**Hand-over after the visit to the coastal and reservoir authorities**

Six public authorities are buying jointly by tender. They inspect quays, dam intakes and flooded shafts, and today they send divers. They want a tethered underwater observation vehicle with a camera, lights, sonar and a rotating gripper. The framework is for about 200 a year.

What they need:

- Depth 300 m in sea and fresh water, IP68, from -10 to 50 °C.
- It goes down a 600 mm round manhole, and one person carries it: at most 16 kg ready to dive.
- It works in a current of 1.5 m/s.
- The camera looks at least 70° up and down.
- The gripper turns to any angle, opens at least 90 mm at the tips and carries 1.4 kg. It must not drop a find when power fails.
- With power off, the vehicle comes up by itself in either water.
- It is hauled by the tether's strop: 570 N in line with the hull, 280 N across it.
- Their own technicians change any failed unit on the quay in 30 minutes with hand tools. Spares are priced line by line in the tender.

What is given:

- Their consoles and tethers stay: 400 V DC, 2,600 W at most, one data pair and an earth core. The plug has an M16 x 1 locking sleeve. The console's red button cuts the supply.
- They own the sonars: 125 long, 122 wide, 62 high, about 1 kg, 24 V and 25 W, with four M4 holes on 80 x 42 mm in the base and a connector for an M14 x 1 locking sleeve.

Bids close near 40,000 euros without sonar and console, so our works cost must stay under 15,000. No quantity is promised before the first call-off.

We machine, bend sheet, print, weld and assemble electronics ourselves. Regular suppliers do castings, forgings, mouldings, extrusions, gears, rubber, foam and coatings.

The designer's answer:

## What depth, supply and manhole leave

At 300 m the sea presses with 1,025 x 9.81 x 300 = 3.02 MPa. The current pushes on a front of at most 0.37 x 0.257 m with 0.5 x 1,025 x 0.095 x 1.5² = 110 N, taking a drag coefficient of 1. The tether's drag comes on top. The manhole, less 50 mm all round, leaves 500 mm across the corners, which limits how far apart the thrusters can stand. The supply allows 2,600 W at peak.

Below, x is to port, y aft and z up from the skids' soles.

## One hull or many small ones

| Layout | Sized for this brief | Verdict |
|---|---|---|
| One pressure hull, 200 mm bore, 450 long | 5 mm tube and two 20 mm flat caps: about 7.5 kg of aluminium, with the caps at 1.24 x 3.02 x 100² / 20² = 94 MPa | Takes nearly half the mass; one leak drowns everything |
| Small sealed modules on a flooded frame, under a foam float | Widest flat span 60 mm, closed by 8 mm | Chosen: each module is a spare with its own price |

Foam high and metal low also keep the vehicle upright. The float, of foam at 290 kg/m³, lifts a little over 5 kg in fresh water.

## Three thrusters, filled with oil

Each motor gives 0.85 N m at 5,000 rpm, or 445 W. Through a 91 mm propeller at 60 % efficiency that makes about 100 N. Two stern thrusters, 240 apart, drive and steer; one in a tunnel through the float lifts. Each draws up to 16 A at 48 V, so three already use up the supply; a fourth would add weight and cost, but no power. The price of three is that the vehicle cannot move sideways.

A dry motor would need a shaft seal that holds 3 MPa at 2.1 m/s. We fill the housing with oil instead. A sprung piston keeps the oil 0.5 to 1 bar above the sea, or about 1.3 when it is warm, so an ordinary pressure lip seal will do. The piston's stem shows the oil level over 6.5 mm. Another 4 mm of travel takes the swelling of 23 mL of oil through 55 K.

## Walls that hold 3 MPa

- Camera tube, 66 outside with a 4 mm wall: 3.02 x 33 / 4 = 25 MPa.
- Acrylic dome, 4.5 mm thick: about 13 MPa. The camera tilts about its centre, 80° each way. The load is under 0.005 N m; the servo drive is rated at 0.08.
- Power module, 8 mm floor over 60 x 96: about 80 MPa, and 88 where a recess leaves 7.6, before its screw holes are counted.
- Light windows, 5 mm toughened glass over 65 x 27: 0.655 x 3.02 x 27² / 5² = 58 MPa. The glass holds about 120 MPa, twice that.

## A gripper that keeps its hold

A motor limited to 0.6 N m turns a bronze nut on an M6 rod. The thread's lead angle is 3.4°, below its friction angle, so the jaws stay shut without power or brake, as long as the roll gear keeps the head from turning against the nut. A plain gear drive would need a brake. The rod pulls with an estimated 1,100 N, or 66 MPa at its 4.6 mm neck, and gives about 80 N at the tips. At a friction of 0.2, two jaws hold 32 N against the find's 13.7 N. Each jaw opens 37°, which makes 105 mm at the tips.

The head rolls without end in two 7901 bearings. It turns at only 8 rpm, so a spring-energised PTFE seal can face the full pressure here. The sea pushes the 16 mm journal in with 607 N and the closing rod adds 1,100; one bearing carries about 2.5 kN at rest.

| Roll torque | N m |
|---|---|
| Reaction of the grip drive | 0.60 |
| Seal at 300 m | 0.15 |
| 1.4 kg held 30 mm off the axis | 0.41 |
| Needed | 1.16 |
| Given: 0.8 x 26/17, less losses | 1.17 |

The rod turns with the head, so the grip motor must keep pace while it rolls.

## Tools only where a cutter is too dear

No quantity is promised, and the works cost is capped. We therefore pay for moulds only where machining every piece would cost more.

| Pieces | Material | Process and what it asks |
|---|---|---|
| Frame, skids, tray, lower guard | HDPE, 9.5 and 12.7 | Routed: flat outlines, screws into edges |
| Cheeks | HDPE | Milled; steel trim weights shut inside |
| Float | Foam, sprayed skin | Moulded: draft; rooms rise to vents |
| Propellers | PA6-GF30 | Injection moulded: hub draft, blades that do not overlap |
| Dome | Acrylic | Injection moulded: even wall, 1° draft |
| Thruster, light and power housings | 6061-T6, hard anodised | Milled: corner radii for the cutter |
| Round housings, caps, dome ring | 6061-T6, hard anodised | Turned |
| Stern chassis, light brackets | 5052-H32 | Laser cut and bent: bend radii, reliefs |
| Ducts; bushes | Acetal | Turned |
| Shafts, struts, push rod | Stainless 316 | Turned |
| Drive nut; roll gears | Phosphor bronze; 42CrMo4 | Turned; hobbed |
| Jaws, saddles | 6061-T6 | Milled |
| Camera fork | PETG | Printed: dry and lightly loaded |

Nine zinc anodes protect the sealed modules. Screw seats are left bare so that each module's housing, caps and lids connect to its anode.

## Supply and leads

We buy the motors, bearings, seals, connectors, camera module, tether modem and bus converter. The converter makes 48 V at up to 65 A from 400 V; the vehicle peaks at 52 A, of which the thrusters take 48. Each command to a thruster carries a ceiling for the current it draws. The three ceilings together stay at 48 A, less 1 A for each ohm of the tether, measured there and back and set when that tether is first used. The power board makes 24 V for sonar and camera, and 12 V for gripper and attitude module.

Nine leads of 5 mm run under the float. The six that go on past the tunnel lie beside it in two cleats. There are no hoses.

## Building it and changing a unit

Each module is built and pressure tested alone. Lights, camera and attitude module go on the frame first. Chassis, strop eye, thrusters and power module follow, then skids, cheeks, guard and the tray with gripper and sonar. The leads are plugged in last, and the float closes the top with three thumb screws.

For service the float comes off by hand. The thrusters go on before the power module, skids and guard, so they take longest to change.

## Check against the brief

| Target | Verdict |
|---|---|
| 300 m, IP68, both waters | To be tested; stresses above |
| -10 to 50 °C | To be tested; oil and bushes have room to swell |
| 600 mm manhole | Met: 370 x 257, diagonal 451 |
| 16 kg | Met by estimate: 14 kg with float, oil and leads |
| 1.5 m/s current | To be tested: about 200 N standing thrust against 110 N plus the tether; the thrust left at 1.5 m/s and the drag of the tether in the stream must be worked out first |
| Camera 70° | Met: 80°; looking steeply down, the sonar hides part of the picture |
| Gripper: any angle, 90 mm | Met afloat: endless, 105 mm; while it stands on its skids, open jaws can strike the ground, so there they must be kept level |
| 1.4 kg carried | To be tested: thrust suffices, with about 100 N against 13.7 N, but trim is poor and roll torque has no reserve |
| Hold without power | To be tested: the thread locks itself, but an off-centre find must not turn the head back and slacken it. Without power the roll motor must hold 0.41 x 17/26 = 0.27 N m, or it needs a brake, which isn't in the model |
| Comes up by itself | To be tested when empty, at full pressure: an estimated 0.1 kg light in fresh water, 0.4 in the sea, less 0.08 for each 1 % by which the depth shrinks the float's 2.2 / 0.29 = 7.6 L. Missed with any find in its jaws that weighs more than this lift under water: it stays down. We ask the buyers whether the strop may then haul it up; a float with 1.4 kg more lift would have to be driven down all the time |
| Strop 570 N in line | Met: 570 / 72 mm² = 8 MPa beside the eye, against about 220 at yield; one bolt alone would bear on the HDPE frame with 570 / (6 x 9.5) = 10 MPa, against about 25 |
| Strop 280 N across | To be tested: the eye is 6 mm thick, which makes 280 x 54 / 155 mm³ = 98 MPa at the bolt holes. At 4 mm it would be 280 x 54 / 69 mm³ = 220 MPa, about the yield of annealed plate, and the vehicle could fall on people below. The ballast is 30 g lighter to make up for the thicker eye |
| 2,600 W | To be tested: 52 A x 48 V plus 77 W of loss = 2,573 W, only 1 % under the limit before any loss in the tether. The 27 W left allow 27 / 6.4² = 0.66 ohm, or 16 mm² copper for 300 m there and back, which no tether this vehicle can tow has. So the thrusters share a current limit: for each ohm it gives up 1 A x 48 V = 48 W, while the tether loses at most 6.5² = 42 W. The difference is left for a tether that warms up. The limit costs thrust when all three pull at once |
| Their sonar and tether | Met: four M4 on 80 x 42, 24 V, M14 x 1; M16 x 1 |
| Unit changed in 30 minutes | To be tested; thrusters are the slow case |
| Works cost 15,000 | Not costed: the parts list and each spare must be priced before we bid. Routed plates, few moulds and one thruster design used three times serve it |

Weak spots that stay open:

- A 1.4 kg find hangs 285 mm ahead of the vertical thruster. That is 3.9 N m against at most 4.3 N m of righting moment (14 kg x 9.81 x an estimated 31 mm), so the vehicle carries it some 40° bow down. We ask the buyers whether they can work like that; if not, it needs more foam on top and more ballast below.
- Roll torque has no reserve at full depth: the friction of bush and bearings comes on top of the 1.16 N m, so the motor must then use its peak of 1 N m. A stronger motor or a higher gear ratio has to cure this.
- The fresh-water reserve is so small that ballast must be checked before each dive. The float uses it up by shrinking 0.1 / 0.076 = 1.3 %, so its shrinkage at 3 MPa must be measured and ballast taken off to match; the four blocks weigh 0.18 kg under water.
- The power lid carries about 0.517 x 3.02 x 60² / 8² = 88 MPa before its holes are counted. Its six connector holes and five blind tapped holes in the stressed inner face can double that, so it needs a proof test. Before that, the stresses at the holes of lid and floor must be worked out, and either made thicker if they come near yield.

design.py (build123d, millimetres) builds the pieces and their assembly, and ends with product, the parts list, where each made piece names the folder of its shop programs. Its other words: bodies: what moves as one, the first standing still; joins: how the copies of a body hold; joints: a tree, each at 0 in the pose drawn; stops: copies that meet at the end of a range; loops: pins that close a linkage; couples: gears, screws, belts and cables; springs: their two ends; cables: drawn only; order: each copy with the way it comes from, and how far; show: about six seconds of the product at work; along: threaded on before the wire is fixed; yearly: how many are made in a year; spec: the ratings, loads, sizes and flows of such a product; drives: what moves each axis; tools: tool points with their payload; balances: it walks, flies, swims or balances. Part 1 of 5:

FILE: design.py
"""Portable three-thruster observation ROV with multibeam sonar and rotating gripper.

x to port, y aft from the light bezels, z up from the soles of the skids.
Round modules are drawn along their own z, which points aft. Outlines and profiles list corners as (u, v) or (u, v, radius).
"""
import functools
import math

from build123d import *


# ---------------------------------------------------------------- screws and seals
PITCH = {2: 0.4, 2.5: 0.45, 3: 0.5, 4: 0.7, 5: 0.8, 6: 1, 10: 1}
CLEAR = {2: 2.2, 2.5: 2.8, 3: 3.4, 4: 4.5, 5: 5.5, 6: 6.6}
CAP_HEAD = {2: (3.8, 1.5), 2.5: (4.5, 2), 3: (5.5, 2.5), 4: (7, 3), 5: (8.5, 4), 6: (10, 5)}  # ISO 4762: head, key
BUTTON_HEAD = {3: (5.7, 1.65, 2), 4: (7.6, 2.2, 2.5), 5: (9.5, 2.75, 3), 6: (10.5, 3.3, 4)}  # ISO 7380: head, height, key
PAN_HEAD = {2: (4, 1.6), 2.5: (5, 2.1)}  # ISO 7045: head, height
HEX_HEAD = {4: (7, 2.8), 5: (8, 3.5)}  # ISO 4017: across flats, height
SUNK_HEAD, SUNK_KEY = 2.24, {3: 2, 4: 2.5, 5: 3}  # ISO 10642: head over thread, key
CORD, GLAND_DEPTH, GLAND_WIDTH = 1.5, 1.2, 2.1  # O-rings, squeezed a fifth
PORT_D, FINE_PITCH = 10, 1  # M10 x 1 ports of penetrators and bulkhead connectors
SPIGOT_PLAY = 0.06  # a side, half of which the hard coat takes
ELBOW_NUT, SOCKET_NUT, SOCKET_STUD = (13, 4), (16, 5), 14  # across flats and height
ANODE, ANODE_STUD, ANODE_TAP = (10, 10), 5, 6.2  # zinc buttons with an M4 stud
BOARD_T = 1.6
LUG_T, EARTH_LUG, POWER_LUG = 1, (3.2, 6.5), (4.3, 8.5)  # ring terminals: bore and outside

# ---------------------------------------------------------------- frame
DECK, PLATE = 140, 9.5
UNDER = DECK - PLATE
BEAM = 165  # half width of float and frame
BOW_CORNER = (BEAM, -9.3)
FRAME_NOSE = (44, 17)
TUNNEL_Y, TUNNEL_D = 215, 98
FRAME_EDGE = [(30, 34, 12), (44, 29, 4), (*FRAME_NOSE, 2), (*BOW_CORNER, 9), (BEAM, 251, 12), (144, 284, 30), (146, 326, 60), (185, 394, 60), (185, 438, 45), (179, 459, 3),
              (171, 457, 3), (176.5, 435, 40), (176.5, 403, 25), (141, 368, 20), (141, 332, 7), (76, 332, 6), (76, 390, 8), (58, 402, 8), (58, 440, 10)]
HAND_HOLD = [(92, 226, 8), (155, 226, 9), (155, 252, 6), (142, 259, 4), (144, 270, 4), (132, 279, 4), (133, 291, 4), (122, 299, 4), (123, 310, 4), (112, 318, 5), (92, 318, 8)]
TUNNEL_NOTCH = (76, 272)  # width and end of the way for the vertical thruster's lead
LEAD_HOLE, LEAD_HOLE_D = (40, 146), 26  # sonar and gripper leads drop through the frame
LANES_X, LANE_Z, LEAD_D = (61, 69, 77), 146, 5  # the leads run forward beside the tunnel
CLEAT_Y, CLEAT_W, CLEAT_H, CLEAT_THROAT, CLEAT_SCREWS = 200, 10, (7, 11), 4.2, (86, 95)
SCARF_X, SCARF_Y, SCARF_DEPTH, SCARF_R = (60, 146), (-15, 7), 5, 3.2  # the bezel's lower edge dips into this bevelled step, to 19 degrees down

SKID_X, SKID_T, SKID_RAKE, SKID_NOSE = 75, 12.7, 30, 11
SKID_IN = SKID_X - SKID_T
SKID_MID = SKID_X - SKID_T / 2
RAKE = math.tan(math.radians(SKID_RAKE))
SHELF = 48  # underside of tray and lower guard
SHELF_TOP, SHELF_MID = SHELF + PLATE, SHELF + PLATE / 2
GUARD_ROOT = (328, 385)
SKID_EDGE = [(SKID_NOSE, UNDER), (SKID_NOSE + UNDER * RAKE, 0, 8), (286, 0, 8), (GUARD_ROOT[0] - 3, 44), (GUARD_ROOT[0] - 3, SHELF_TOP, 3.2), (GUARD_ROOT[1] + 4, SHELF_TOP, 3.2),
             (GUARD_ROOT[1] + 4, SHELF), (420, SHELF), (420, 53, 3.2), (443, 53), (443, 75), (433, 75), (433, 62, 3.2), (423, 62, 3.2), (423, 75), (352, 75, 3.2), (352, UNDER)]
SKID_WINDOWS = [[(259, 68, 3.2), (333, 68, 3.2), (333, 108, 3.2), (259, 108, 3.2)],
                [(85, 76, 12), (205, 76, 12), (205, 108, 12), (66, 108, 8)]]  # behind the cheek
SKID_SLOTS = [[(84, 18, 2.2), (90, 7.5, 2.2), (147, 7.5, 2.2), (143, 18, 2.2)], [(149, 18, 2.2), (154, 7.5, 2.2), (218, 7.5, 2.2), (224, 18, 2.2)],
              [(231, 18, 2.2), (226, 7.5, 2.2), (281, 7.5, 2.2), (291, 18, 2.2)]]
ROW_Y, ROW_Z, ROW_PITCH, ROW_COUNT = 85, 33, 12.7, 18
TRAY_SCREWS_Y, GUARD_SCREWS_Y, SPARE_HOLE_Y = (70.5, 160), (245.5, 302), 114.5
SKID_SCREWS_Y = (*TRAY_SCREWS_Y, *GUARD_SCREWS_Y, SPARE_HOLE_Y)
SKID_POCKET_D, SKID_POCKET_DEPTH, SKID_TAP, DECK_TAP = 10.5, 3.7, 12.5, 17
DECK_SCREWS_Y = (48, 140, 232, 322)
EDGE_HOLES_Z, EDGE_HOLE_D, EDGE_HOLE_DEPTH = (118, 77, 36), 3.5, 10

CHEEK_FOOT, CHEEK_KNEE, CHEEK_KNEE_R, CHEEK_BLEND = 58, 119, 20, 12
CHEEK_STERN = (225, 153)  # where its aft face meets the skid and the frame's edge
CHEEK_SCREWS, CHEEK_SEAT, CHEEK_POCKET_D, CHEEK_TOP_SCREW = [(140, 36), (92, 66)], 114, 8, (105, 165)

TRAY_EDGE = [(35, 23.5, 3), (47, 60, 4), (SKID_IN, 60), (SKID_IN, 170), (30, 170, 6), (24, 142, 6)]
GUARD_EDGE = [(SKID_IN, 234), (SKID_IN, GUARD_ROOT[0], 3.2), (102, GUARD_ROOT[0], 35), (153, 396, 70), (155, 438, 45), (147, 460, 3), (139, 457, 3), (146, 435, 40), (143, 402, 45),
              (108, 365, 25), (82, 372, 10), (74, GUARD_ROOT[1], 6)]
GUARD_WINDOW, GUARD_WINDOW_Y = (92, 112, 15), 308
BALLAST, BALLAST_HOLES = (33, 20, 10), (2,)  # block, and the holes of the row that carry a stack of two inside the skid
TRIM, TRIM_PLACES, TRIM_PLAY = (35, 33), [(108, 45), (108, 85)], 0.5  # weights shut in each cheek level the vehicle against its stern thrusters

# ---------------------------------------------------------------- float
CROWN, CROWN_HALF, SHOULDER = 256.5, 57, 234
FLOAT_PLAN = [(30, 24.5, 30), (*BOW_CORNER, 9), (BEAM, 160, 25), (95, 296, 20), (99, 418, 20), (62, 458, 25)]
FLOAT_EDGE_R, POCKET_R, POCKET_EDGE_R, FLANK_DRAFT, DRAFT = 7, 6, 3, 0.6, 1
POSTS, POST_D, POST_TOP, POST_TAP = [(53, 67), (-53, 67), (-18, 425)], 12, 246, 17
POST_L = POST_TOP - DECK - 1  # short of the recess, so that the thumb screw bears on the float
RECESS_D, RECESS_FLOOR_D, RECESS_LIP_R, BEACON_HOLE_D, MOUTH_R = 47, 42, 2.5, 14, 10
PEGS, PEG, PEG_SPIGOT, PEG_TAP = [(122, 180), (-122, 180)], (20, 20), (14, 3), 11.5  # two pegs in the deck keep the tunnel round the vertical propeller
PEG_PLAY, PEG_SLOT = 0.3, 3  # a side in the float's sockets, of which the starboard one is this much longer across
ARCH_R, ARCH_END = 48, 36
BROW = (-8, 229, 24, 199)  # the light pocket's ceiling falls aft from (y, z) to (y, z)
POCKET_X, POCKET_BACK, POCKET_NOTCH = (38, 60, 146.5), 47, (154.5, 160)  # the back wall leaves the light room to tilt 22 degrees up
SCOOP = [(290, 40), (348, 62), (470, 62)]  # y and radius of the clearing round each stern thruster
FLOAT_ROOMS = [  # x from, x to, y from, y to, ceiling: rooms in the underside, on both sides
    (72, 138, 86, 138, 204), (-88, 88, 84, 114, 214), (-37, 37, 30, 146, 216),  # each is higher than the one before, so that air runs out through the camera's arch
    (-88, 88, 98, 158, 184), (58, 87, 150, 350, 163), (58, 103, 191, 209, 154), (52, 82, 30, 124, 181), (20, 70, 0, 44, 180), (70, 130, 30, 70, 147), (131, 148, 33, 52, 181),
    (-44, 44, 247, 296, 196), (-45, 45, 284, 421, 202), (-88, 88, 334, 395, 186), (-2, 36, 400, 470, 186), (-13, 30, 400, 470, 154),
    (42, 81, 281, 338, 222), (-66, 66, 322, 376, 224), (-45, 45, 306, 378, 229), (-10, 26, 366, 423, 231)]  # these rise to the beacon hole
PLUG_PAD_D, PLUG_PAD_GAP = 16, 1.5  # pads on the ceiling keep the plugs from backing out

# ---------------------------------------------------------------- thrusters
STERN_X, STERN_Y, STERN_Z, POD_LEAN, VERTICAL_Z = 120, 342, 118, 45, 140
MOTOR_R, MOTOR_L, STATOR_D, CONE_SPIGOT_D = 23, 52, 36, 35
STATOR_Z, WINDING_Z, ROTOR_D = (14, 45), (10, 47), 22
CAP_CIRCLE = 41
POD_L, POD_W, POD_END, POD_BEVEL, POD_NECK, LID_T = 48, 28, 62, 4, 34, 8
POD_MID, POD_ROOT_R = POD_L / 2, 7.5
POD_ROOM, POD_FLOOR, POD_PORT_X, WIRE_HOLE = (28, 18, 5.2), 23, 42, (3.5, 13, 5)
LID_SCREWS, FOOT_SCREWS, PLUG_T, TONGUE = 20, 8, 3.5, (5, 5)
FOOT_DOWEL, FOOT_DOWELS, POD_ANODE_X = (3, 8), (9, 11), 31  # two dowels centre the vertical thruster in its tunnel
FOOT = POD_END + LID_T
DRIVER_BOARD, DRIVER_SCREWS = (34.4, 26), 7
CAPACITOR_W, CAPACITOR_T, CAPACITOR_SCREWS = 25, 1, 3  # the bridge's capacitors lie on a board of their own, behind the driver
NOSE_BOSS, NOSE_FACE, NOSE_FLANGE = -19, -9, -4
NOSE_SPIGOT, NOSE_END, NOSE_HUB_D = 9, 12, 22  # the bearing's hub reaches into the winding
PISTON_D, PISTON_Z, STEM_D, OIL_STROKE, NOSE_WALL = 17, (-5, -0.5), 5, 6.5, 1.5
OIL_SWELL, STEM_COLLAR_D, STEM_HOLE_D = 4, 8, 1.5  # the piston's travel as 23 mL of oil warm by 55 K
PISTON_SQUEEZE, PISTON_GLAND_Z, PISTON_RECESS_D = 0.16, -3.8, 14  # a sliding seal's light squeeze: in oil it drags 5 N
PISTON_GLAND_D = PISTON_D - 2 * (CORD - PISTON_SQUEEZE)
OIL_SPRING = (1.2, 16, 3, 25)  # wire, outside, active coils, free length: 23 N full and 11 N empty, or 1 and 0.5 bar
THRUSTER_BEARING, SHAFT_SEAL = (8, 19, 6), (8, 16, 7)  # 698
REAR_BEARING_Z, JOURNAL_D, SEAL_LAND_D, SEAL_LAND_Z = 48, 8.006, 7.98, 60.5
CONE_ANGLE, CONE_START, CONE_END, CONE_SEAT = 25, 55, 78, 56.5
CONE_SLOPE = math.tan(math.radians(CONE_ANGLE))
STRUT_Z, STRUT_L, STRUT_D, STRUT_FOOT_D, STRUT_STUD, STRUT_TAP, DUCT_SEAT, DUCT_POCKET_D = 62, 32.5, 4, 6, 5, 6.3, 2.5, 6.2
STRUT_RELIEF = 1.1
STRUT_R = MOTOR_R - (STRUT_Z - CONE_START) * CONE_SLOPE
DUCT_Z, DUCT_R, DUCT_BORE_R, DUCT_TAIL_R = (66, 110), 56.5, 47, 49.5
SHAFT_END, SHAFT_TIP_D = 93, 6
COLLET_Z, COLLET_D, COLLET_SLIT = (80, 88, 97, 111.5), (12, 9), 0.8
HUB_Z, HUB_D, HUB_DRAFT, BAND_D = (83, 102), 18, 0.7, 14
PROP_D, PROP_PITCH, BLADE_EDGE, PORT_CLOCKING = 91, 72, 0.7, 50
DRIVE_FLATS, FLATS_Z = 12, 88  # on the band and in the hub
GATE_NOTCH = (4, 0.6)  # keeps the sprue's stub clear of the washer
BAND_BORES, BAND_FLOOR, BAND_END = (9.2, 6.5), 98.5, HUB_Z[1] + 0.15
BLADE = [(7.4, 4.6, 3.4), (14, 7.5, 3.2), (22, 10, 2.9), (31, 12.5, 2.5), (39, 15, 2.1), (46.5, 16, 1.8)]  # radius, half width, thickness

CHASSIS_T, CHASSIS_BEND_R, CHASSIS_END, CHASSIS_TAB_W, WING_PAST = 4, 5, 416, 56, 13
ANCHORS, ANCHOR_TONGUE = [(0, 428), (20, 428)], 10  # the strop eye's bolts, and the metal round them
EYE_Y, EYE_D, EYE_R, EYE_T = 476, 12, 12, 6  # on the centre line, astern of the float and of the mated tether plug, which ends at 463

# ---------------------------------------------------------------- power and communications module
POWER_Y, POWER_SIZE, POWER_WALL, POWER_FLOOR, POWER_LID = 355, (78, 114, 44), 9, 8, 8
POWER_ROOM = (POWER_SIZE[0] - 2 * POWER_WALL, POWER_SIZE[1] - 2 * POWER_WALL, 7)
POWER_LID_SCREWS = [(sx * 35.8, y) for sx in (1, -1) for y in (-46, 0, 46)] + [(0, 53.8), (0, -53.8)]
POWER_FEET = [(sx * 30, sy * 51.5) for sx in (1, -1) for sy in (1, -1)]
POWER_PORTS = [(sx * 19, y) for y in (-37, -13, 11) for sx in (1, -1)]
TETHER_PORT, TETHER_CONNECTOR, TETHER_LOCK = (17, 22), (18, 16, 10), (16, 11)  # x and z; diameter, length and the plug's engagement; M16 x 1 for its locking sleeve
POWER_BOARD, POWER_POSTS, POWER_POST_H = (56, 92, 5), [(sx * x, y) for sx in (1, -1) for x, y in ((23.5, 41.5), (6, -41.5))], 12
CONVERTER, MODEM, BRICK_L, BRICK_H, BRICK_SCREWS = (11, 35), (-18.5, 21), 61, 7.5, 35  # x and width of the two units on the floor
CONVERTER_FLANGE, CONVERTER_SCREWS, TERMINALS = (25, 4), 8.5, [(1, -18), (18, -18)]  # its base plate's ends, their screws off its middle, and its M4 terminals for 48 V
CONVERTER_PAD, PAD_RECESS, PAD_RECESS_DEPTH = (34, 60, 5.4, 0.5), (36, 62, 6.4), 0.4  # the pad is squeezed a fifth in a recess of the floor, and follows the floor's bow at depth
HEAT_BOSS, HEAT_BOSS_Y, GAP_PAD_T, GAP_PAD_SQUEEZE = (50, 9, 2), 27.5, 1, 0.2  # under the lid: takes the heat of the board's converters
FUSE, FUSE_Y, FUSE_SCREW = (26, 8, 10), 43.5, (-7, 35)
EARTH_SCREWS, LID_EARTH, STRAP_NOTCH = [(-7, -34.5), (-10, -41.5)], (0, -30), (4, 2.5)  # on the floor for the tether's earth core and the lid's strap, which passes a notch in the board
BULKHEAD_H, PLUG, BLANK_H = 9, (26, 15, 9), 4

# ---------------------------------------------------------------- attitude module
ATTITUDE_AT, ATTITUDE_R, ATTITUDE_H, ATTITUDE_FLOOR, ATTITUDE_FEET = (-112, 112), 21, 40, 11.5, 12
SENSOR_X = 12.5

# ---------------------------------------------------------------- camera
DOME_Y, CAMERA_R = 16.5, 33
CAMERA_Z = DECK + CAMERA_R
DOME_R, DOME_WALL, DOME_FLANGE = 35.5, 4.5, (37.2, 5, 8.5)
DOME_ROOT_R, CUSHION_D, CUSHION_GAP = 0.75, 71.2, 1.1  # the ring bottoms on the housing, and presses the flange with 700 N through an O-ring in this gap
RING_R, RING_CIRCLE, RING_SCREWS, CAMERA_FLANGE_END = 43.5, 80, 8, 15.5
RING_POCKET_D, RING_SEAT = 4.8, 2.5
DOME_SEAL_D = 65
CAMERA_BORE, CAMERA_RIB, CAMERA_END = 58, (48, 56, 40), 100
CAMERA_CLAMP_Y, CAMERA_CLAMP_W, CAMERA_CLAMP_WALL, CAMERA_CLAMP_SCREWS, CAMERA_CLAMP_FOOT = 98, 20, 5, 45, 16
CAMERA_DOWEL, CAMERA_DOWEL_Z, CAMERA_DOWEL_IN = (4, 8), 52, 3.5  # stands in the deck and reaches this far into the housing, under its rib
FORK_X, FORK_R, FORK_BASE, FORK_SCREWS = (14, 17.5), 6, 4, 24.5
CRADLE, CRADLE_GAP, CRADLE_Z = (26, 18), 16.2, (-5, 12, 15)
TILT_MODULE, TILT_TEETH, TILT_GEAR_X, TRUNNION, BUSH = 1, 28, (19.5, 22.5), (4, 10, 8.5), (4, 5.5, 9.5, 0.8)  # trunnion: diameter, length, inner end
SERVO_Z, SERVO, SERVO_OFFSET, SERVO_EARS = TILT_MODULE * TILT_TEETH, (22, 23, 12), -5.5, 14
SPLINE, SERVO_SHAFT_D = (20, 4.3, 4.8), 6  # the micro servo's standard output: teeth, root and tip diameter
TILT_RANGE, FOCUS_TRAVEL, TILT_GEAR_W = 80, 1.5, TILT_GEAR_X[1] - TILT_GEAR_X[0]
CAMERA_BOARD_D, CAMERA_POSTS, PROCESSOR = 54, 21, (36, 36, 3)

# ---------------------------------------------------------------- lights
LIGHT_X, LIGHT_Z = 104.2, 170.3
BEZEL, BEZEL_T, BEZEL_OPENING, BEZEL_SCREWS = (82, 48.5, 5), 3, (64, 28, 5), (33.8, 18.5)
LIGHT_BODY, LIGHT_FLANGE_END, LIGHT_END, LIGHT_BEVEL = (82, 42, 3), 9, 33, 2.5
GLASS, GLASS_T = (73, 35, 8.5), 5
GASKET_W, GASKET_T, GASKET_SQUEEZE, OPTIC_GAP = 2.5, 1, 0.2, 0.8  # the glass lies between rubber, clear of the optics' screws
LED_ROOM, OPTIC_T, HEAT_PLATE_T, THERMAL_PAD_T = (65, 27, 4.5), 3, 3, 0.25
DRIVER_ROOM, WIRE_BAY, LIGHT_FLOOR, LIGHT_PORT_Z, OPTIC_TAP = (63, 17.6, 3.5), (8, 12.5), 30.5, 22.8, 4.4
LIGHT_ANODE = (35.5, 0)  # on its back, outboard of the driver's room
LIGHT_PIVOT, LIGHT_PIVOT_TAP = (15.5, 27), 8.1
FLOOD_PITCH, FLOOD_CELL_D, SPOT_PITCH, SPOT_LENS_D = 4.2, 3.3, (7, 6), 5.2
FLOOD_COLUMNS = [FLOOD_PITCH * (1 + k * math.cos(math.radians(30))) for k in range(8)]
FLOOD_CELLS = [(x, FLOOD_PITCH * (j - (4 - i % 2) / 2)) for i, x in enumerate(FLOOD_COLUMNS) for j in range(5 - i % 2)]
SPOT_CELLS = [(-5 - SPOT_PITCH[0] * i - 2 * (j % 2), SPOT_PITCH[1] * (j - 1)) for i in range(4) for j in range(3)]
OPTIC_SCREWS, OPTIC_SEAT = [(FLOOD_COLUMNS[i], y) for i in (1, 5) for y in (-10.9, 10.9)], 1.55
LIGHT_DRIVER, LIGHT_DRIVER_SCREWS, LED_WIRE_HOLE = (62, 17, 3.2), 28, (4.2, 14, 9)
BRACKET_T, BRACKET_BEND_R, BRACKET_Y, BRACKET_H = 3, 4, (3, 17, 36), 19.5
BRACKET_TONGUE, BRACKET_SCREWS = (25, 54), [(-18, 43), (18, 43)]  # behind the light

# ---------------------------------------------------------------- sonar, to the sizes of the bought unit
SONAR_Y, SONAR_NOSE, SONAR_SIZE, SONAR_HOOD = (12, 42, 47, 137), (111, 33), (122, 62), (112, 80)
SONAR_SCREWS = [(sx * 40, y) for sx in (1, -1) for y in (78, 120)]
SONAR_SOCKET, SONAR_SLEEVE = (14, 12, 7), (19, 11)  # its own connector with an M14 x 1 for the plug's sleeve: diameter, length, stud

# ---------------------------------------------------------------- gripper
GRIP_Z, GRIP_R, GRIP_BORE = 24, 21, 36
JAW_T, JAW_PIVOT, JAW_PIN_D, JAW_PIN_Z, JAW_STROKE = 10, (12, -9), 5, -5, 8
JAW_EDGE = [(0.02, -93), (3, -93, 2), (14.5, -76, 60), (21, -52, 70), (20, -14, 20), (18, -1.5, 6), (7, -1.5, 6), (2, 0.5, 4), (-5.2, -0.5, 4), (-5.2, -9.5, 4), (3, -13, 3.2), (1, -24, 8),
            (1, -57, 6), (0.02, -61)]
JAW_HOLES = [(11.5, -26, 12), (11.5, -41, 12), (10.5, -55.5, 10), (8, -67.5, 8), (5, -77.5, 5)]
JAW_NOTCHES, JAW_NOTCH = [(1, -28.5), (1, -38), (1, -47.5), (0, -66.5), (0, -76), (0, -85.5)], (9, 1)  # width and depth: round work seats between two teeth
JAW_LAP = [(-12, 6), (14.5, 6), (7, -5.5, 6), (7, -20, 3.2), (-12, -20)]  # half of the tail is cut away, so that the two tails cross
YOKE_R, YOKE_Z, LUG, CLEVIS_W = 20, (-15, 1, 9.5, 11), (5.1, 9.1), 9
YOKE_PILOT_D, CLEVIS_ROOM = 39, (27, 23)  # the room's diameter and floor
CLEVIS_Z, CLEVIS_EAR, CLEVIS_TAP = (4.5, YOKE_Z[2] + JAW_STROKE, 21.5), 12.5, 10.6  # root of the fork, ears, back
YOKE_SCREWS = [(sx * 8, sy * 14) for sx in (1, -1) for sy in (1, -1)]
ROD_D, ROD_STUD, ROD_STEP, ROD_THREAD = (8, 6), (12.5, 19.5), 40, (122, 146)
ROD_BUSH, ROD_GLAND_D = (8.15, 12, 4), 10.5  # the rod slides in a bush and a ring that stay in the roll frame
# Rod and roll bush are pressed 0.07 into hard-coated seats, which closes their bores by 0.075: 0.13 of play is left, and 0.04 or more when soaked and at 50 C.
BUSH_PRESS, ROLL_JOURNAL_D = 0.04, 15.96  # before the coat, which adds 0.03 to each
COLLAR_END, TUBE_Z, GRIP_NOSE_Z = 29.5, (34, 252), (30, 56.5)
ROLL_BUSH, ROLL_SEAL, ROLL_BEARING, ROLL_BEARING_Z = (16.2, 22, 6), (16, 20, 4), (12, 24, 6), 43  # 7901
ROLL_SEAL_LIPS = (0.5, 0.2, 2.8)  # their thickness, how far each stands beyond its seat when free, and their length
GEAR_PLATE_END, PILOT_L, PINION_BUSH, PINION_HUB_D, PINION_HUB_L = 61.5, 1.35, (5, 6, 4), 4.92, 5  # the plate's bush carries the pinion's outer end
ROLL_MODULE, ROLL_TEETH, ROLL_GEAR_Z, ROLL_SEAT_D, ROLL_SEAT_FLAT = 0.5, (26, 17), (62, 70), 9, 4.1
ROLL_CENTRES, ROLL_BORES, BACKLASH = ROLL_MODULE * sum(ROLL_TEETH) / 2, (ROLL_SEAT_D + 0.04, 3.04), 0.1  # backlash in modules
ROLL_SHAFT_D, ROLL_SHAFT_FLAT, ROLL_FLATS = 3, 1, (ROLL_SEAT_FLAT + 0.02, 1.02)  # flats from the axis
CARRIER_R, CARRIER_WALL, CARRIER_END, CARRIER_FLAT, TIE_X = 17.8, (72.5, 74.5, 129), 139.5, 3.5, 15
CARRIER_SIDES, TIE_SEAT, PINION_ROOM_W = 12.1, 87, 14.8  # two flats clear the tie screws' heads and their driver
GRIP_WIRE_HOLE, WIRE_SLEEVE = (0, -14.7), (3.3, 4, 15)
ROLL_MOTOR, ROLL_MOTOR_BOSS, ROLL_MOTOR_SCREWS = (14, 53), 6, 5
NUT_BEARING, NUT_BEARING_Z, NUT_Z, NUT_SCREW_Z = (10, 22, 6), (130.5, 137.5), (130.5, 157.5), 154  # 7900
MOUNT_R, MOUNT_Z, GRIP_MOTOR, GRIP_MOTOR_SCREWS = 12, (142, 160, 163), (22, 56), 7
ROUND_BOARD_D, ROUND_POSTS, POST_H = 34, 12.5, 6
SADDLE_Y, SADDLE_W, SADDLE_SCREWS, STRAP_Y, STRAP_W, STRAP_SCREWS, STRAP_WALL = (40, 132), 12, 18, (67, 93), 10, 25, 2.5
TUBE_COLLAR, TUBE_SEAT = (44, 2), (SADDLE_Y[1] - SADDLE_W / 2 - 0.2, SADDLE_Y[1] + SADDLE_W / 2 + 0.2)  # a collar on each side of the aft saddle

# Where the wires end on each board, in the board's own x and y
THRUSTER_BUS, THRUSTER_PHASES = [(x, -10.5) for x in (15.5, 19.5, 11.5, 9.3)], [(22.6, y) for y in (-4.5, 2, 8.5)]
LIGHT_BUS, LIGHT_OUTLET, LED_PADS = (-18, 4.6), (0, 4.6), [(0, -10), (0, -7.6), (0, -5.2)]
CAMERA_SERVO_PLUG, GRIP_MOTOR_PLUGS, SENSOR_PADS = (22, 0), [(11, 0), (-11, 0)], (-SENSOR_X, 0)
POWER_INLET, MODEM_PLUG, INLET_HOLE, TAIL_HOLE = [(5, 36), (-5, 36)], (0, -31), 3.5, 1.5
BUS_PADS = [[(x - math.copysign(2, x), dy - y) for dy in (1.8, -1.8)] for x, y in POWER_PORTS[2:]]

# End caps and the gripper's nose go straight in, so that no lead is twisted, and three unevenly spaced screws hold them one way only
CAP_NECK, CAP_SPIGOT, CAP_FLANGE, NECK_STEP = 8, 7, 5, 0.5  # lengths of neck, sealing spigot and flange; the neck's step over the bore
NECK_SCREWS, NECK_SCREW_Z, NECK_SINK, NECK_TAP, NOSE_TAP = (90, 215, 300), 4.7, 0.3, 6.6, 4.6
CAP_PORT_TAP, CAP_POST_TAP, CAP_ANODE, STUD = 8.5, 5.8, (8, 12), {POST_H: 5, POWER_POST_H: 4}


# ================================================================ shared features
def outline(corners, plane=Plane.XY):
    """A closed outline with rounded corners, as a sketch on the plane."""
    with BuildSketch() as sketch:
        with BuildLine():
            points = [Vector(*c[:2]) for c in corners]
            ends = []
            for k, corner in enumerate(corners):
                here = points[k]
                back, on = (points[k - 1] - here).normalized(), (points[(k + 1) % len(points)] - here).normalized()
                radius, half = (corner[2] if len(corner) > 2 else 0), math.radians(back.get_angle(on)) / 2
                reach = radius / math.tan(half)
                ends.append((here + back * reach, here + on * reach))
                if radius:
                    ThreePointArc(ends[-1][0], here + (back + on).normalized() * (radius / math.sin(half) - radius), ends[-1][1])
            for k in range(len(ends)):
                if (ends[k - 1][1] - ends[k][0]).length > 1e-6:
                    Line(ends[k - 1][1], ends[k][0])
        make_face()
    face = sketch.face()
    return plane * (face if face.normal_at().Z > 0 else -face)


def both(half):
    """An outline that is symmetric about u = 0, from its half."""
    return [*half, *((-c[0], *c[1:]) for c in reversed(half))]


def oblong(width, height, radius=0, at=(0, 0), grow=0):
    return [(at[0] + sx * (width / 2 + grow), at[1] + sy * (height / 2 + grow), radius + grow if radius else 0) for sx, sy in ((1, 1), (-1, 1), (-1, -1), (1, -1))]


def polar(diameter, count, start=0):
    return [(diameter / 2 * math.cos(a), diameter / 2 * math.sin(a)) for a in (math.radians(start + 360 * k / count) for k in range(count))]


def pair(x, y=0):
    return [(x, y), (-x, y)]


def level(z):
    return Plane.XY.offset(z)


def across(x):
    """u is y, v is z."""
    return Plane.YZ.offset(x)


def station(y):
    """u is x, v is z; the normal points forward."""
    return Plane.XZ.offset(-y)


def turn(profile, mode=Mode.ADD, plane=Plane.XY):
    """Revolves a profile of (radius, z) about the plane's normal."""
    revolve(outline(profile, Plane(plane.origin, plane.x_dir, -plane.y_dir)), Axis(plane.origin, plane.z_dir), mode=mode)


def disc(diameter, z0, z1, at=(0, 0), mode=Mode.ADD):
    with Locations((*at, (z0 + z1) / 2)):
        Cylinder(diameter / 2, abs(z1 - z0), mode=mode)


def block(x0, x1, y0, y1, z0, z1, mode=Mode.ADD):
    with Locations(((x0 + x1) / 2, (y0 + y1) / 2, (z0 + z1) / 2)):
        Box(abs(x1 - x0), abs(y1 - y0), abs(z1 - z0), mode=mode)


def spots(z, points, way=1):
    """Places on a face at z that looks along +z (way 1) or -z (way -1)."""
    return [Pos(x, y, z) * Rot(0 if way > 0 else 180, 0, 0) for x, y in points]


def spot(point, normal):
    return Location(Plane(point, z_dir=normal))


def drill(places, diameter, depth, sunk=0):
    """Holes that go in against each place's z; sunk is the diameter of a 90 degree countersink."""
    top = (Align.CENTER, Align.CENTER, Align.MAX)
    with Locations(*places):
        Cylinder(diameter / 2, depth, align=top, mode=Mode.SUBTRACT)
        if sunk:
            Cone(diameter / 2, sunk / 2, (sunk - diameter) / 2, align=top, mode=Mode.SUBTRACT)


def countersink(places, size, depth):
    drill(places, CLEAR[size], depth, SUNK_HEAD * size)


def tap(places, size, depth, blind=True):
    """Tapped holes at the major diameter; a blind one is drilled two pitches deeper."""
    drill(places, size, depth)
    if blind:
        drill(places, round(size - PITCH[size], 2), depth + 2 * PITCH[size])


def gland(radius, floor, z):
    """Corners of an O-ring groove in a spigot, from z on."""
    return [(radius, z), (floor, z), (floor, z + GLAND_WIDTH), (radius, z + GLAND_WIDTH)]


def face_gland(size, grow, plane):
    """An O-ring groove in a flat face, round an oblong opening."""
    outer, inner = (outline(oblong(*size, grow=grow + s * GLAND_WIDTH / 2), plane) for s in (1, -1))
    extrude(Face(outer.outer_wire(), [inner.outer_wire()]), GLAND_DEPTH, dir=-plane.z_dir, mode=Mode.SUBTRACT)


def bore_flat(bore, flat, z0, z1):
    """The land that makes a D of a round bore."""
    half = math.sqrt((bore / 2 + 0.1) ** 2 - flat ** 2)
    block(flat, bore / 2 + 0.1, -half, half, z0, z1)


def spur_gear(module, teeth, width, bore=0, flat=0):
    """Involute teeth of 20 degrees; a tooth gap lies on +x, and so does the flat of a D-bore."""
    pitch = module * teeth / 2
    base, tip, root = pitch * math.cos(math.radians(20)), pitch + module, pitch - 1.25 * module
    involute = lambda r: math.sqrt(max(r * r - base * base, 0)) / base - math.acos(min(base / r, 1))
    half = lambda r: math.pi / (2 * teeth) - BACKLASH * module / (2 * pitch) + involute(pitch) - involute(r)
    point = lambda r, a: (r * math.cos(a), r * math.sin(a))
    start = max(base, root)
    radii = [start + (tip - start) * f for f in (0, 0.12, 0.35, 0.65, 1)]
    with BuildPart() as gear:
        with BuildSketch():
            with BuildLine():
                for k in range(teeth):
                    mid, step = 2 * math.pi * (k + 0.5) / teeth, 2 * math.pi / teeth
                    for side in (-1, 1):
                        Spline([point(r, mid + side * half(r)) for r in radii])
                        if start > root:
                            Line(point(root, mid + side * half(start)), point(start, mid + side * half(start)))
                    ThreePointArc(point(tip, mid - half(tip)), point(tip, mid), point(tip, mid + half(tip)))
                    ThreePointArc(point(root, mid + half(start)), point(root, mid + step / 2), point(root, mid + step - half(start)))
            make_face()
        extrude(amount=width)
        if bore:
            disc(bore, 0, width, mode=Mode.SUBTRACT)
            if flat:
                bore_flat(bore, flat, 0, width)
            turn([(0, 0), (bore / 2 + 0.3, 0), (0, bore / 2 + 0.3)], Mode.SUBTRACT)
    return gear.part


def circuit_board(corners, holes, diameter, tails=(), thickness=BOARD_T):
    """The bare board with its screw holes; tails are the plated holes of heavy wires, as (place, diameter)."""
    with BuildPart() as board:
        if isinstance(corners, list):
            extrude(outline(corners), thickness)
        else:
            disc(corners, 0, thickness)
        drill(spots(thickness, holes), diameter, thickness)
        for place, hole in tails:
            drill(spots(thickness, [place]), hole, thickness)
    return board.part


def cap_profile(bore, radius):
    """An end cap with its O-ring groove: the flange stands on z = 0, neck and spigot point to -z."""
    spigot, end, port = bore / 2 - SPIGOT_PLAY, -CAP_NECK - CAP_SPIGOT, (PORT_D - FINE_PITCH) / 2
    return [(port, end), (spigot - 0.5, end), (spigot, end + 0.5), *gland(spigot, bore / 2 - GLAND_DEPTH, end + 1.5), (spigot, 0.5 - CAP_NECK), (spigot + NECK_STEP, 1 - CAP_NECK), (spigot + NECK_STEP, 0),
            (radius, 0), (radius, CAP_FLANGE - 0.8), (radius - 0.8, CAP_FLANGE), (port, CAP_FLANGE)]


def cap_mouth(bore, z, way=1):
    """Corners of the mouth that takes such a cap, from the end face at z inward; the O-ring passes the screw holes loose, and then meets its lead-in."""
    return [(bore / 2 + out, z - way * depth) for out, depth in ((NECK_STEP + 0.3, 0), (NECK_STEP, 0.3), (NECK_STEP, CAP_NECK + 1), (0, CAP_NECK + 3))]


def neck_screws(radius, z=0, way=1):
    """Places round such a mouth or neck."""
    return [Rot(0, 0, a) * spot((radius, 0, z - way * NECK_SCREW_Z), (1, 0, 0)) for a in NECK_SCREWS]


def mouth_holes(radius, z, way=1):
    drill(neck_screws(radius, z, way), CLEAR[3], 4.5, 3 * SUNK_HEAD + 2 * NECK_SINK)


# ================================================================ frame
def skid_nose(z):
    return SKID_NOSE + (UNDER - z) * RAKE


DECK_SCREWS = [p for y in DECK_SCREWS_Y for p in pair(SKID_MID, y)] + pair(*CHEEK_TOP_SCREW)
BRACKET_HOLES = [(sx * (LIGHT_X + x), y) for sx in (1, -1) for x, y in BRACKET_SCREWS]
CLEAT_HOLES = [(sx * x, CLEAT_Y) for sx in (1, -1) for x in CLEAT_SCREWS]
POWER_HOLES = [(x, POWER_Y + y) for x, y in POWER_FEET]
FRAME_TAPS = [p for hole in CHEEK_SCREWS for p in pair(*hole)] + pair(CAMERA_CLAMP_SCREWS, CAMERA_CLAMP_Y) + BRACKET_HOLES + CLEAT_HOLES
ATTITUDE_HOLES = [(ATTITUDE_AT[0] + x, ATTITUDE_AT[1] + y) for x, y in pair(ATTITUDE_FEET)]
CAMERA_DOWEL_AT = Pos(0, DOME_Y + CAMERA_DOWEL_Z, DECK + CAMERA_DOWEL_IN - CAMERA_DOWEL[1])


def scarf(side, rise):
    """The step under a light, at a height over its floor."""
    (inner, outer), (front, back) = SCARF_X, SCARF_Y
    corners = [(inner, front), (outer + rise, front), (outer + rise, back + rise, SCARF_R + rise), (inner, back + rise)]
    return outline([(side * x, *rest) for x, *rest in corners], level(DECK - SCARF_DEPTH + rise))


def make_frame():
    with BuildPart() as frame:
        extrude(outline(both(FRAME_EDGE), level(UNDER)), PLATE)
        for side in (1, -1):
            extrude(outline([(side * x, *rest) for x, *rest in HAND_HOLD], level(UNDER)), PLATE, mode=Mode.SUBTRACT)
            loft([scarf(side, rise) for rise in (0, SCARF_DEPTH)], ruled=True, mode=Mode.SUBTRACT)
        disc(TUNNEL_D, UNDER, DECK, (0, TUNNEL_Y), Mode.SUBTRACT)
        extrude(outline(both([(TUNNEL_NOTCH[0] / 2, TUNNEL_Y + 5), (TUNNEL_NOTCH[0] / 2, TUNNEL_NOTCH[1], 8)]), level(UNDER)), PLATE, mode=Mode.SUBTRACT)
        drill(spots(DECK, pair(*LEAD_HOLE)), LEAD_HOLE_D, PLATE)
        countersink(spots(DECK, DECK_SCREWS), 5, PLATE)
        countersink(spots(UNDER, POSTS + PEGS, -1), 5, PLATE)
        drill(spots(DECK, PEGS), PEG_SPIGOT[0], PEG_SPIGOT[1] + 0.2)
        countersink(spots(UNDER, POWER_HOLES + ATTITUDE_HOLES, -1), 4, PLATE)
        tap(spots(DECK, FRAME_TAPS), 4, PLATE, blind=False)
        drill(spots(DECK, ANCHORS), CLEAR[6], PLATE)
        drill(spots(DECK, [(0, DOME_Y + CAMERA_DOWEL_Z)]), CAMERA_DOWEL[0], CAMERA_DOWEL[1] - CAMERA_DOWEL_IN)
    return frame.part


def skid_face(side, ys, z, x=SKID_X):
    return [spot((side * x, y, z), (side, 0, 0)) for y in ys]


def skid_holes(side):
    """Places of the row, of the deck screws in the top edge, and of the spare holes in the raked edge."""
    return (skid_face(side, [ROW_Y + k * ROW_PITCH for k in range(ROW_COUNT)], ROW_Z), spots(UNDER, [(side * SKID_MID, y) for y in DECK_SCREWS_Y]),
            [spot((side * SKID_MID, skid_nose(z), z), (0, -1, -RAKE)) for z in EDGE_HOLES_Z])


def skid(side):
    """Side plate and runner; every second hole of the row is tapped for ballast."""
    row, top, nose = skid_holes(side)
    with BuildPart() as plate:
        extrude(outline(SKID_EDGE, across(side * SKID_IN)), side * SKID_T)
        for opening in SKID_WINDOWS + SKID_SLOTS:
            extrude(outline(opening, across(side * SKID_IN)), side * SKID_T, mode=Mode.SUBTRACT)
        tap(row[0::2], 5, SKID_T, blind=False)
        drill(row[1::2], CLEAR[6], SKID_T)
        seats = skid_face(side, SKID_SCREWS_Y, SHELF_MID)
        drill(seats, CLEAR[5], SKID_T)
        drill(seats, SKID_POCKET_D, SKID_POCKET_DEPTH)
        tap(top, 5, DECK_TAP)
        drill(nose, EDGE_HOLE_D, EDGE_HOLE_DEPTH)
    return plate.part


def make_port_skid():
    return skid(1)


def make_starboard_skid():
    return skid(-1)


def cheek_body():
    """The port cheek without its holes: a sloping flank between a raked bow face and a slanted stern face."""
    corner = Vector(*BOW_CORNER, UNDER)
    top, foot = Vector(SKID_X, SKID_NOSE, UNDER), Vector(SKID_X, skid_nose(CHEEK_FOOT), CHEEK_FOOT)
    bow = Plane(top, z_dir=(foot - top).cross(corner - top) * -1)
    stern = Plane((SKID_X, CHEEK_STERN[0], 0), z_dir=(CHEEK_STERN[0] - CHEEK_STERN[1], BEAM - SKID_X, 0))
    with BuildPart() as body:
        extrude(outline([(SKID_X - 20, UNDER + 20), (SKID_X - 20, CHEEK_FOOT - 20 * (CHEEK_KNEE - CHEEK_FOOT) / (BEAM - SKID_X)), (BEAM, CHEEK_KNEE, CHEEK_KNEE_R), (BEAM, UNDER + 20)], station(260)), 320)
        split(bisect_by=bow, keep=Keep.TOP if bow.z_dir.Y > 0 else Keep.BOTTOM)
        split(bisect_by=stern, keep=Keep.BOTTOM)
        ends = [f for f in body.faces().filter_by(GeomType.PLANE) if abs(f.normal_at().Y) > 0.5]
        fillet([e for f in ends for e in f.edges() if e.center().X > SKID_X and e.center().Z < UNDER + 19], CHEEK_BLEND)
        block(SKID_X, BEAM + 10, -40, 260, 0, UNDER, Mode.INTERSECT)
    return body.part


def make_port_cheek():
    body = cheek_body()
    with BuildPart() as cheek:
        add(body)
        drill(spots(UNDER, CHEEK_SCREWS), CLEAR[4], UNDER - CHEEK_SEAT)
        drill(spots(CHEEK_SEAT, CHEEK_SCREWS), CHEEK_POCKET_D, CHEEK_SEAT - CHEEK_FOOT)
        tap(spots(UNDER, [CHEEK_TOP_SCREW]), 5, DECK_TAP)
        drill(spots(UNDER, TRIM_PLACES), TRIM[0] + TRIM_PLAY, TRIM[1] + TRIM_PLAY)
    return cheek.part


def make_starboard_cheek():
    port = make_port_cheek()
    with BuildPart() as cheek:
        add(port)
        mirror(about=Plane.YZ, mode=Mode.REPLACE)
    return cheek.part


MOUNT_HOLES = [p for y in SADDLE_Y for p in pair(SADDLE_SCREWS, y)] + [p for y in STRAP_Y for p in pair(STRAP_SCREWS, y)]


def make_payload_tray():
    with BuildPart() as tray:
        extrude(outline(both(TRAY_EDGE), level(SHELF)), PLATE)
        countersink(spots(SHELF_TOP, MOUNT_HOLES), 4, PLATE)
        drill(spots(SHELF_TOP, SONAR_SCREWS), CLEAR[4], PLATE)
        tap([p for side in (1, -1) for p in skid_face(side, TRAY_SCREWS_Y, SHELF_MID, SKID_IN)], 5, SKID_TAP)
    return tray.part


def make_lower_guard():
    with BuildPart() as guard:
        extrude(outline(both(GUARD_EDGE), level(SHELF)), PLATE)
        extrude(outline(oblong(*GUARD_WINDOW, at=(0, GUARD_WINDOW_Y)), level(SHELF)), PLATE, mode=Mode.SUBTRACT)
        tap([p for side in (1, -1) for p in skid_face(side, GUARD_SCREWS_Y, SHELF_MID, SKID_IN)], 5, SKID_TAP)
    return guard.part


def make_ballast():
    with BuildPart() as weight:
        extrude(outline(oblong(*BALLAST[:2])), BALLAST[2])
        drill(spots(BALLAST[2], [(0, 0)]), CLEAR[5], BALLAST[2])
    return weight.part


def make_trim_weight():
    with BuildPart() as weight:
        disc(TRIM[0], 0, TRIM[1])
    return weight.part


CLEAT_PLACES = [spot((x, 0, CLEAT_H[0]), (0, 0, 1)) for x in CLEAT_SCREWS]


def make_lead_cleat():
    """Three leads snap into it, clear of the float's foot"""
    inner, step, outer, (foot, top) = LANES_X[0] - 4, LANES_X[-1] + 4.5, CLEAT_SCREWS[1] + 5, CLEAT_H
    with BuildPart() as cleat:
        extrude(outline([(inner, 0), (outer, 0), (outer, foot), (step, foot), (step, top), (inner, top)], station(CLEAT_W / 2)), CLEAT_W)
        for x in LANES_X:
            block(x - CLEAT_THROAT / 2, x + CLEAT_THROAT / 2, -CLEAT_W, CLEAT_W, LANE_Z - DECK, top, Mode.SUBTRACT)
            drill([spot((x, CLEAT_W / 2, LANE_Z - DECK), (0, 1, 0))], LEAD_D + 0.1, CLEAT_W)
        drill(CLEAT_PLACES, CLEAR[4], foot)
    return cleat.part


def make_float_post():
    with BuildPart() as post:
        turn([(0, 0), (POST_D / 2 - 0.8, 0), (POST_D / 2, 0.8), (POST_D / 2, POST_L - 0.8), (POST_D / 2 - 0.8, POST_L), (0, POST_L)])
        tap(spots(0, [(0, 0)], -1) + spots(POST_L, [(0, 0)]), 5, POST_TAP)
    return post.part


def make_float_peg():
    """Its spigot stands in the deck, and its cone in a socket of the float"""
    (diameter, height), (spigot, depth) = PEG, PEG_SPIGOT
    foot, top, pilot = diameter / 2, diameter / 2 - height * math.tan(math.radians(1.5)), spigot / 2 - 0.05
    with BuildPart() as peg:
        turn([(0, -depth), (pilot - 0.5, -depth), (pilot, 0.5 - depth), (pilot, 0), (foot, 0), (top, height - 3), (top - 3, height), (0, height)])
        tap(spots(-depth, [(0, 0)], -1), 5, PEG_TAP + depth)
    return peg.part


def drafted(corners, z0, z1, mode=Mode.SUBTRACT, angle=1.5):
    """A prism that narrows from z0 to z1."""
    extrude(outline(corners, level(z0)), z1 - z0, taper=angle, mode=mode)


def float_skin():
    """The float's outside: a crowned top on drafted flanks."""
    fall = (CROWN - SHOULDER) / (BEAM - CROWN_HALF)
    with BuildPart() as skin:
        drafted(both(FLOAT_PLAN), DECK, CROWN + 5, Mode.ADD, FLANK_DRAFT)
        extrude(outline(both([(BEAM + 10, DECK - 5), (BEAM + 10, SHOULDER - 10 * fall), (CROWN_HALF, CROWN, 100)]), station(480)), 500, mode=Mode.INTERSECT)
        tops = [f for f in skin.faces() if f.normal_at().Z > 0.9]
        rim = [e for f in tops for e in f.edges() if sum(any(e.is_same(other) for other in g.edges()) for g in tops) == 1]
        fillet(rim, FLOAT_EDGE_R)
    return skin.part


def light_pocket(side):
    low = DECK - 5
    inner, brow, outer = (side * x for x in POCKET_X)
    with BuildPart() as pocket:
        extrude(outline([(inner, low), (outer + side * 3, low), (outer, 232), (brow + side * 6, 232)], station(POCKET_BACK + 5)), 70)
        extrude(outline([(-20, low), (POCKET_BACK + 2, low), (POCKET_BACK, BROW[3]), (BROW[2], BROW[3], 12), BROW[:2], (-20, BROW[1])], across(-BEAM)), 2 * BEAM, mode=Mode.INTERSECT)
        fillet([e for e in pocket.edges() if e.bounding_box().min.Z > BROW[3] - 1 and e.bounding_box().size.Y > 1 and e.center().Y > BROW[0]], POCKET_R)
    return pocket.part


SOCKET_TOP = DECK + CHASSIS_T + POWER_SIZE[2] + POWER_LID + BULKHEAD_H
PLUG_TOPS = [*((port, SOCKET_TOP + PLUG[2]) for port in POWER_PORTS[:2]), (POWER_PORTS[5], SOCKET_TOP + PLUG[2] + BLANK_H)]  # the stacks of two reach the ceiling

def float_hollows():
    """Open to the underside: the camera's arch, the scoops, and the rooms for modules and leads."""
    low, lean = DECK - 5, math.tan(math.radians(1.5))
    with BuildPart() as hollows:
        foot = ARCH_R + (CAMERA_Z - low) * lean
        apex = CAMERA_Z + ARCH_R / math.sin(math.atan(lean))
        extrude(outline([(foot, low), (0, apex, ARCH_R), (-foot, low)], station(ARCH_END + 4)), 60)
        extrude(outline([(-30, low), (ARCH_END + 2, low), (ARCH_END - 1, CROWN), (-30, CROWN)], across(-60)), 120, mode=Mode.INTERSECT)
        for side in (1, -1):
            drafted(oblong(30, 60, 4, (side * (POCKET_NOTCH[0] - 14.5), POCKET_BACK - 31)), low, POCKET_NOTCH[1], Mode.ADD)
            turn([(0, SCOOP[0][0]), *((r, y) for y, r in SCOOP), (0, SCOOP[-1][0])], plane=Plane((side * STERN_X, 0, STERN_Z), (0, 0, -1), (0, 1, 0)))
            for k, (x0, x1, y0, y1, top) in enumerate(FLOAT_ROOMS):
                if side > 0 or x0 > 0:
                    drafted(oblong(x1 - x0, y1 - y0, 8, (side * (x0 + x1) / 2, (y0 + y1) / 2), grow=2), low, top, Mode.ADD)
        for (x, y), top in PLUG_TOPS:
            turn([(0, top + PLUG_PAD_GAP), (PLUG_PAD_D / 2, top + PLUG_PAD_GAP, 2), (PLUG_PAD_D / 2 + 3, POST_TOP), (0, POST_TOP)], Mode.SUBTRACT, Plane((x, POWER_Y + y, 0)))
        for x, y in [*POSTS, (-POSTS[2][0], POSTS[2][1])]:
            radius = (POST_D + 0.6 if (x, y) in POSTS else BEACON_HOLE_D) / 2
            turn([(0, low), (radius + (POST_TOP - low) * lean, low), (radius, POST_TOP), (0, POST_TOP)], plane=Plane((x, y, 0)))
        socket = PEG[0] + 2 * (PEG_PLAY + (DECK - low) * lean)
        for at, longer in zip(PEGS, (0, PEG_SLOT)):
            with BuildSketch(Plane((*at, low))):
                if longer:
                    SlotOverall(socket + longer, socket)
                else:
                    Circle(socket / 2)
            extrude(amount=DECK + PEG[1] + 1 - low, taper=1.5)
        throat = CROWN - MOUTH_R - 4
        turn([(0, low), (TUNNEL_D / 2 + (throat - low) * lean / 1.5, low), (TUNNEL_D / 2, throat), (0, throat)], plane=Plane((0, TUNNEL_Y, 0)))
    return hollows.part


def float_dimples():
    """Open to the top: the tunnel's bell mouth and the recesses for the thumb screws."""
    throat, radius, lip = CROWN - MOUTH_R - 4, TUNNEL_D / 2, CROWN + 1
    with BuildPart() as dimples:
        turn([(0, throat), (radius, throat), (radius + 0.4, CROWN + 0.3, MOUTH_R + 1), (radius + 16, lip), (0, lip)], plane=Plane((0, TUNNEL_Y, 0)))
        for x, y in POSTS[:2]:
            turn([(0, POST_TOP), (RECESS_FLOOR_D / 2, POST_TOP, 4), (RECESS_D / 2, lip), (0, lip)], plane=Plane((x, y, 0)))
        span = -2 * POSTS[2][0]
        loft([outline(oblong(span + d, d, d / 2 - 0.5, (0, POSTS[2][1])), level(z)) for d, z in ((RECESS_FLOOR_D, POST_TOP), (RECESS_D, lip))], ruled=True)
    return dimples.part


def float_envelope():
    """The outside with its dimples, whose lips are rounded."""
    skin, dimples = float_skin(), float_dimples()
    with BuildPart() as envelope:
        add(skin)
        add(dimples, mode=Mode.SUBTRACT)
        tops = [f for f in envelope.faces() if f.normal_at().Z > 0.9 and f.bounding_box().max.Z > POST_TOP + 5 and f.bounding_box().size.Y > 2 * TUNNEL_D]
        near = lambda e: any(math.dist(tuple(e @ 0.5)[:2], (side * x, y)) < RECESS_D / 2 + 1 for x, y in POSTS for side in (1, -1)) or abs((e @ 0.5).Y - POSTS[2][1]) < RECESS_D / 2 + 1 > abs((e @ 0.5).X)
        fillet([e for f in tops for e in f.edges() if near(e) and sum(any(e.is_same(other) for other in g.edges()) for g in tops) == 1], RECESS_LIP_R)
    return envelope.part


def make_float():
    """Rigid foam of the 300 m grade, sealed by a sprayed yellow skin. Its flanks have draft"""
    envelope, pockets, hollows = float_envelope(), [light_pocket(1), light_pocket(-1)], float_hollows()
    with BuildPart() as foam:
        add(envelope)
        add(pockets, mode=Mode.SUBTRACT)
        bows = [f for f in foam.faces().filter_by(GeomType.PLANE) if f.normal_at().Y < -0.8 and abs(f.center().X) > POCKET_X[1] and f.center().Y < BROW[2]]
        fillet([e for f in bows for e in f.edges() if POCKET_X[0] < abs(e.center().X) < POCKET_X[2] + 3 and DECK + 1 < e.center().Z < BROW[1]], POCKET_EDGE_R)
        add(hollows, mode=Mode.SUBTRACT)
    return foam.part


CHASSIS_FRONT = TUNNEL_Y + FOOT
LEAN = Vector(-math.cos(math.radians(POD_LEAN)), 0, math.sin(math.radians(POD_LEAN)))  # along the port pod
FOOT_AT = Vector(STERN_X, 0, STERN_Z) + LEAN * FOOT
WING_RUN = (FOOT_AT.Z - DECK) / -LEAN.X  # along the wing, from the deck to the foot's middle
CHASSIS_HALF = FOOT_AT.X - WING_RUN * LEAN.Z
CHASSIS_FLAT = CHASSIS_HALF - (CHASSIS_BEND_R + CHASSIS_T) * math.tan(math.radians(90 - POD_LEAN) / 2)
CHASSIS_TAB_TOP = VERTICAL_Z + POD_L - 4
CHASSIS_ROOT = CHASSIS_FRONT + CHASSIS_BEND_R + CHASSIS_T
RELIEF = CHASSIS_T


def chassis_base():
    """The flat part of the chassis, with a relief beside each wing."""
    wing = [(CHASSIS_FLAT, STERN_Y - RELIEF), (CHASSIS_FLAT - RELIEF, STERN_Y - RELIEF), (CHASSIS_FLAT - RELIEF, STERN_Y), (CHASSIS_FLAT, STERN_Y),
            (CHASSIS_FLAT, STERN_Y + POD_L), (CHASSIS_FLAT - RELIEF, STERN_Y + POD_L), (CHASSIS_FLAT - RELIEF, STERN_Y + POD_L + RELIEF), (CHASSIS_FLAT, STERN_Y + POD_L + RELIEF)]
    tab = CHASSIS_TAB_W / 2
    side = [(tab, CHASSIS_ROOT), (tab, CHASSIS_ROOT + 2.5), (CHASSIS_FLAT, CHASSIS_ROOT + 2.5, 3), *wing, (CHASSIS_FLAT, CHASSIS_END, 4)]
    ((inner, y), (outer, _)), r = ANCHORS, ANCHOR_TONGUE
    tongue = [(outer + r, CHASSIS_END, 3), (outer + r, y + r, 8), (inner - r, y + r, 8), (inner - r, CHASSIS_END, 2)]
    return [*side, *tongue, *both(side)[len(side):]]


def make_stern_chassis():
    """Bent plate under the power module: a wing for each stern thruster, a tab for the vertical one"""
    t, r = CHASSIS_T, CHASSIS_BEND_R
    with BuildPart() as chassis:
        extrude(outline(chassis_base(), level(DECK)), t)
        tip = FOOT_AT + Vector(LEAN.Z, 0, -LEAN.X) * WING_PAST
        knee = CHASSIS_HALF - t * math.tan(math.radians(90 - POD_LEAN) / 2)
        wing = [(0, DECK), (CHASSIS_HALF, DECK, r + t), (tip.X, tip.Z), (tip.X + LEAN.X * t, tip.Z + LEAN.Z * t), (knee, DECK + t, r), (0, DECK + t)]
        for side in (1, -1):
            extrude(outline([(side * x, *rest) for x, *rest in wing], station(STERN_Y + POD_L)), POD_L)
        y = CHASSIS_FRONT
        extrude(outline([(y + 20, DECK), (y + 20, DECK + t), (y + t, DECK + t, r), (y + t, CHASSIS_TAB_TOP), (y, CHASSIS_TAB_TOP), (y, DECK, r + t)], across(-CHASSIS_TAB_W / 2)), CHASSIS_TAB_W)
        drill(spots(DECK + t, POWER_HOLES), CLEAR[4], t)
        drill(spots(DECK + t, ANCHORS), CLEAR[6], t)
        drill([thruster * place for thruster in THRUSTERS for place in pod_end(FOOT + t, FOOT_SCREWS)], CLEAR[4], t)
        drill([THRUSTERS[2] * place for place in foot_dowels(FOOT + t)], FOOT_DOWEL[0] - 0.02, t)
    return chassis.part


def make_strop_eye():
    """Takes the hook of the tether's strop, which can lead up, down or to either side without meeting the plug"""
    ((inner, y), (outer, _)), r = ANCHORS, ANCHOR_TONGUE
    with BuildPart() as eye:
        with BuildSketch():
            with Locations((inner, y), (outer, y)):
                Circle(r - 0.5)
            with Locations((0, EYE_Y)):
                Circle(EYE_R)
            make_hull()
        extrude(amount=EYE_T)
        drill(spots(EYE_T, ANCHORS), CLEAR[6], EYE_T)
        drill(spots(EYE_T, [(0, EYE_Y)]), EYE_D, EYE_T)
    return eye.part


# ================================================================ thrusters: z along the shaft, x along the driver pod
THRUSTERS = [Location(Plane((STERN_X, STERN_Y, STERN_Z), LEAN, (0, 1, 0))), Location(Plane((-STERN_X, STERN_Y, STERN_Z), (-LEAN.X, 0, LEAN.Z), (0, 1, 0))),
             Location(Plane((0, TUNNEL_Y, VERTICAL_Z), (0, 1, 0), (0, 0, 1)))]
CAP_HOLES = polar(CAP_CIRCLE, 4, 45)
STRUTS = [Rot(0, 0, a) * Pos(STRUT_R, 0, STRUT_Z) * Rot(0, 90 - CONE_ANGLE, 0) for a in (0, 90, 180, 270)]
POD_SECTION = [(sy * y, POD_MID + sz * z) for sy, sz, order in ((1, 1, 1), (-1, 1, -1), (-1, -1, 1), (1, -1, -1))
               for y, z in [(POD_W / 2, POD_MID - POD_BEVEL), (POD_W / 2 - POD_BEVEL, POD_MID)][::order]]
POD_OPENING = (POD_ROOM[1], POD_ROOM[0], POD_ROOM[2])
POD_FACE = Plane((POD_END, 0, POD_MID), (0, 1, 0), (1, 0, 0))
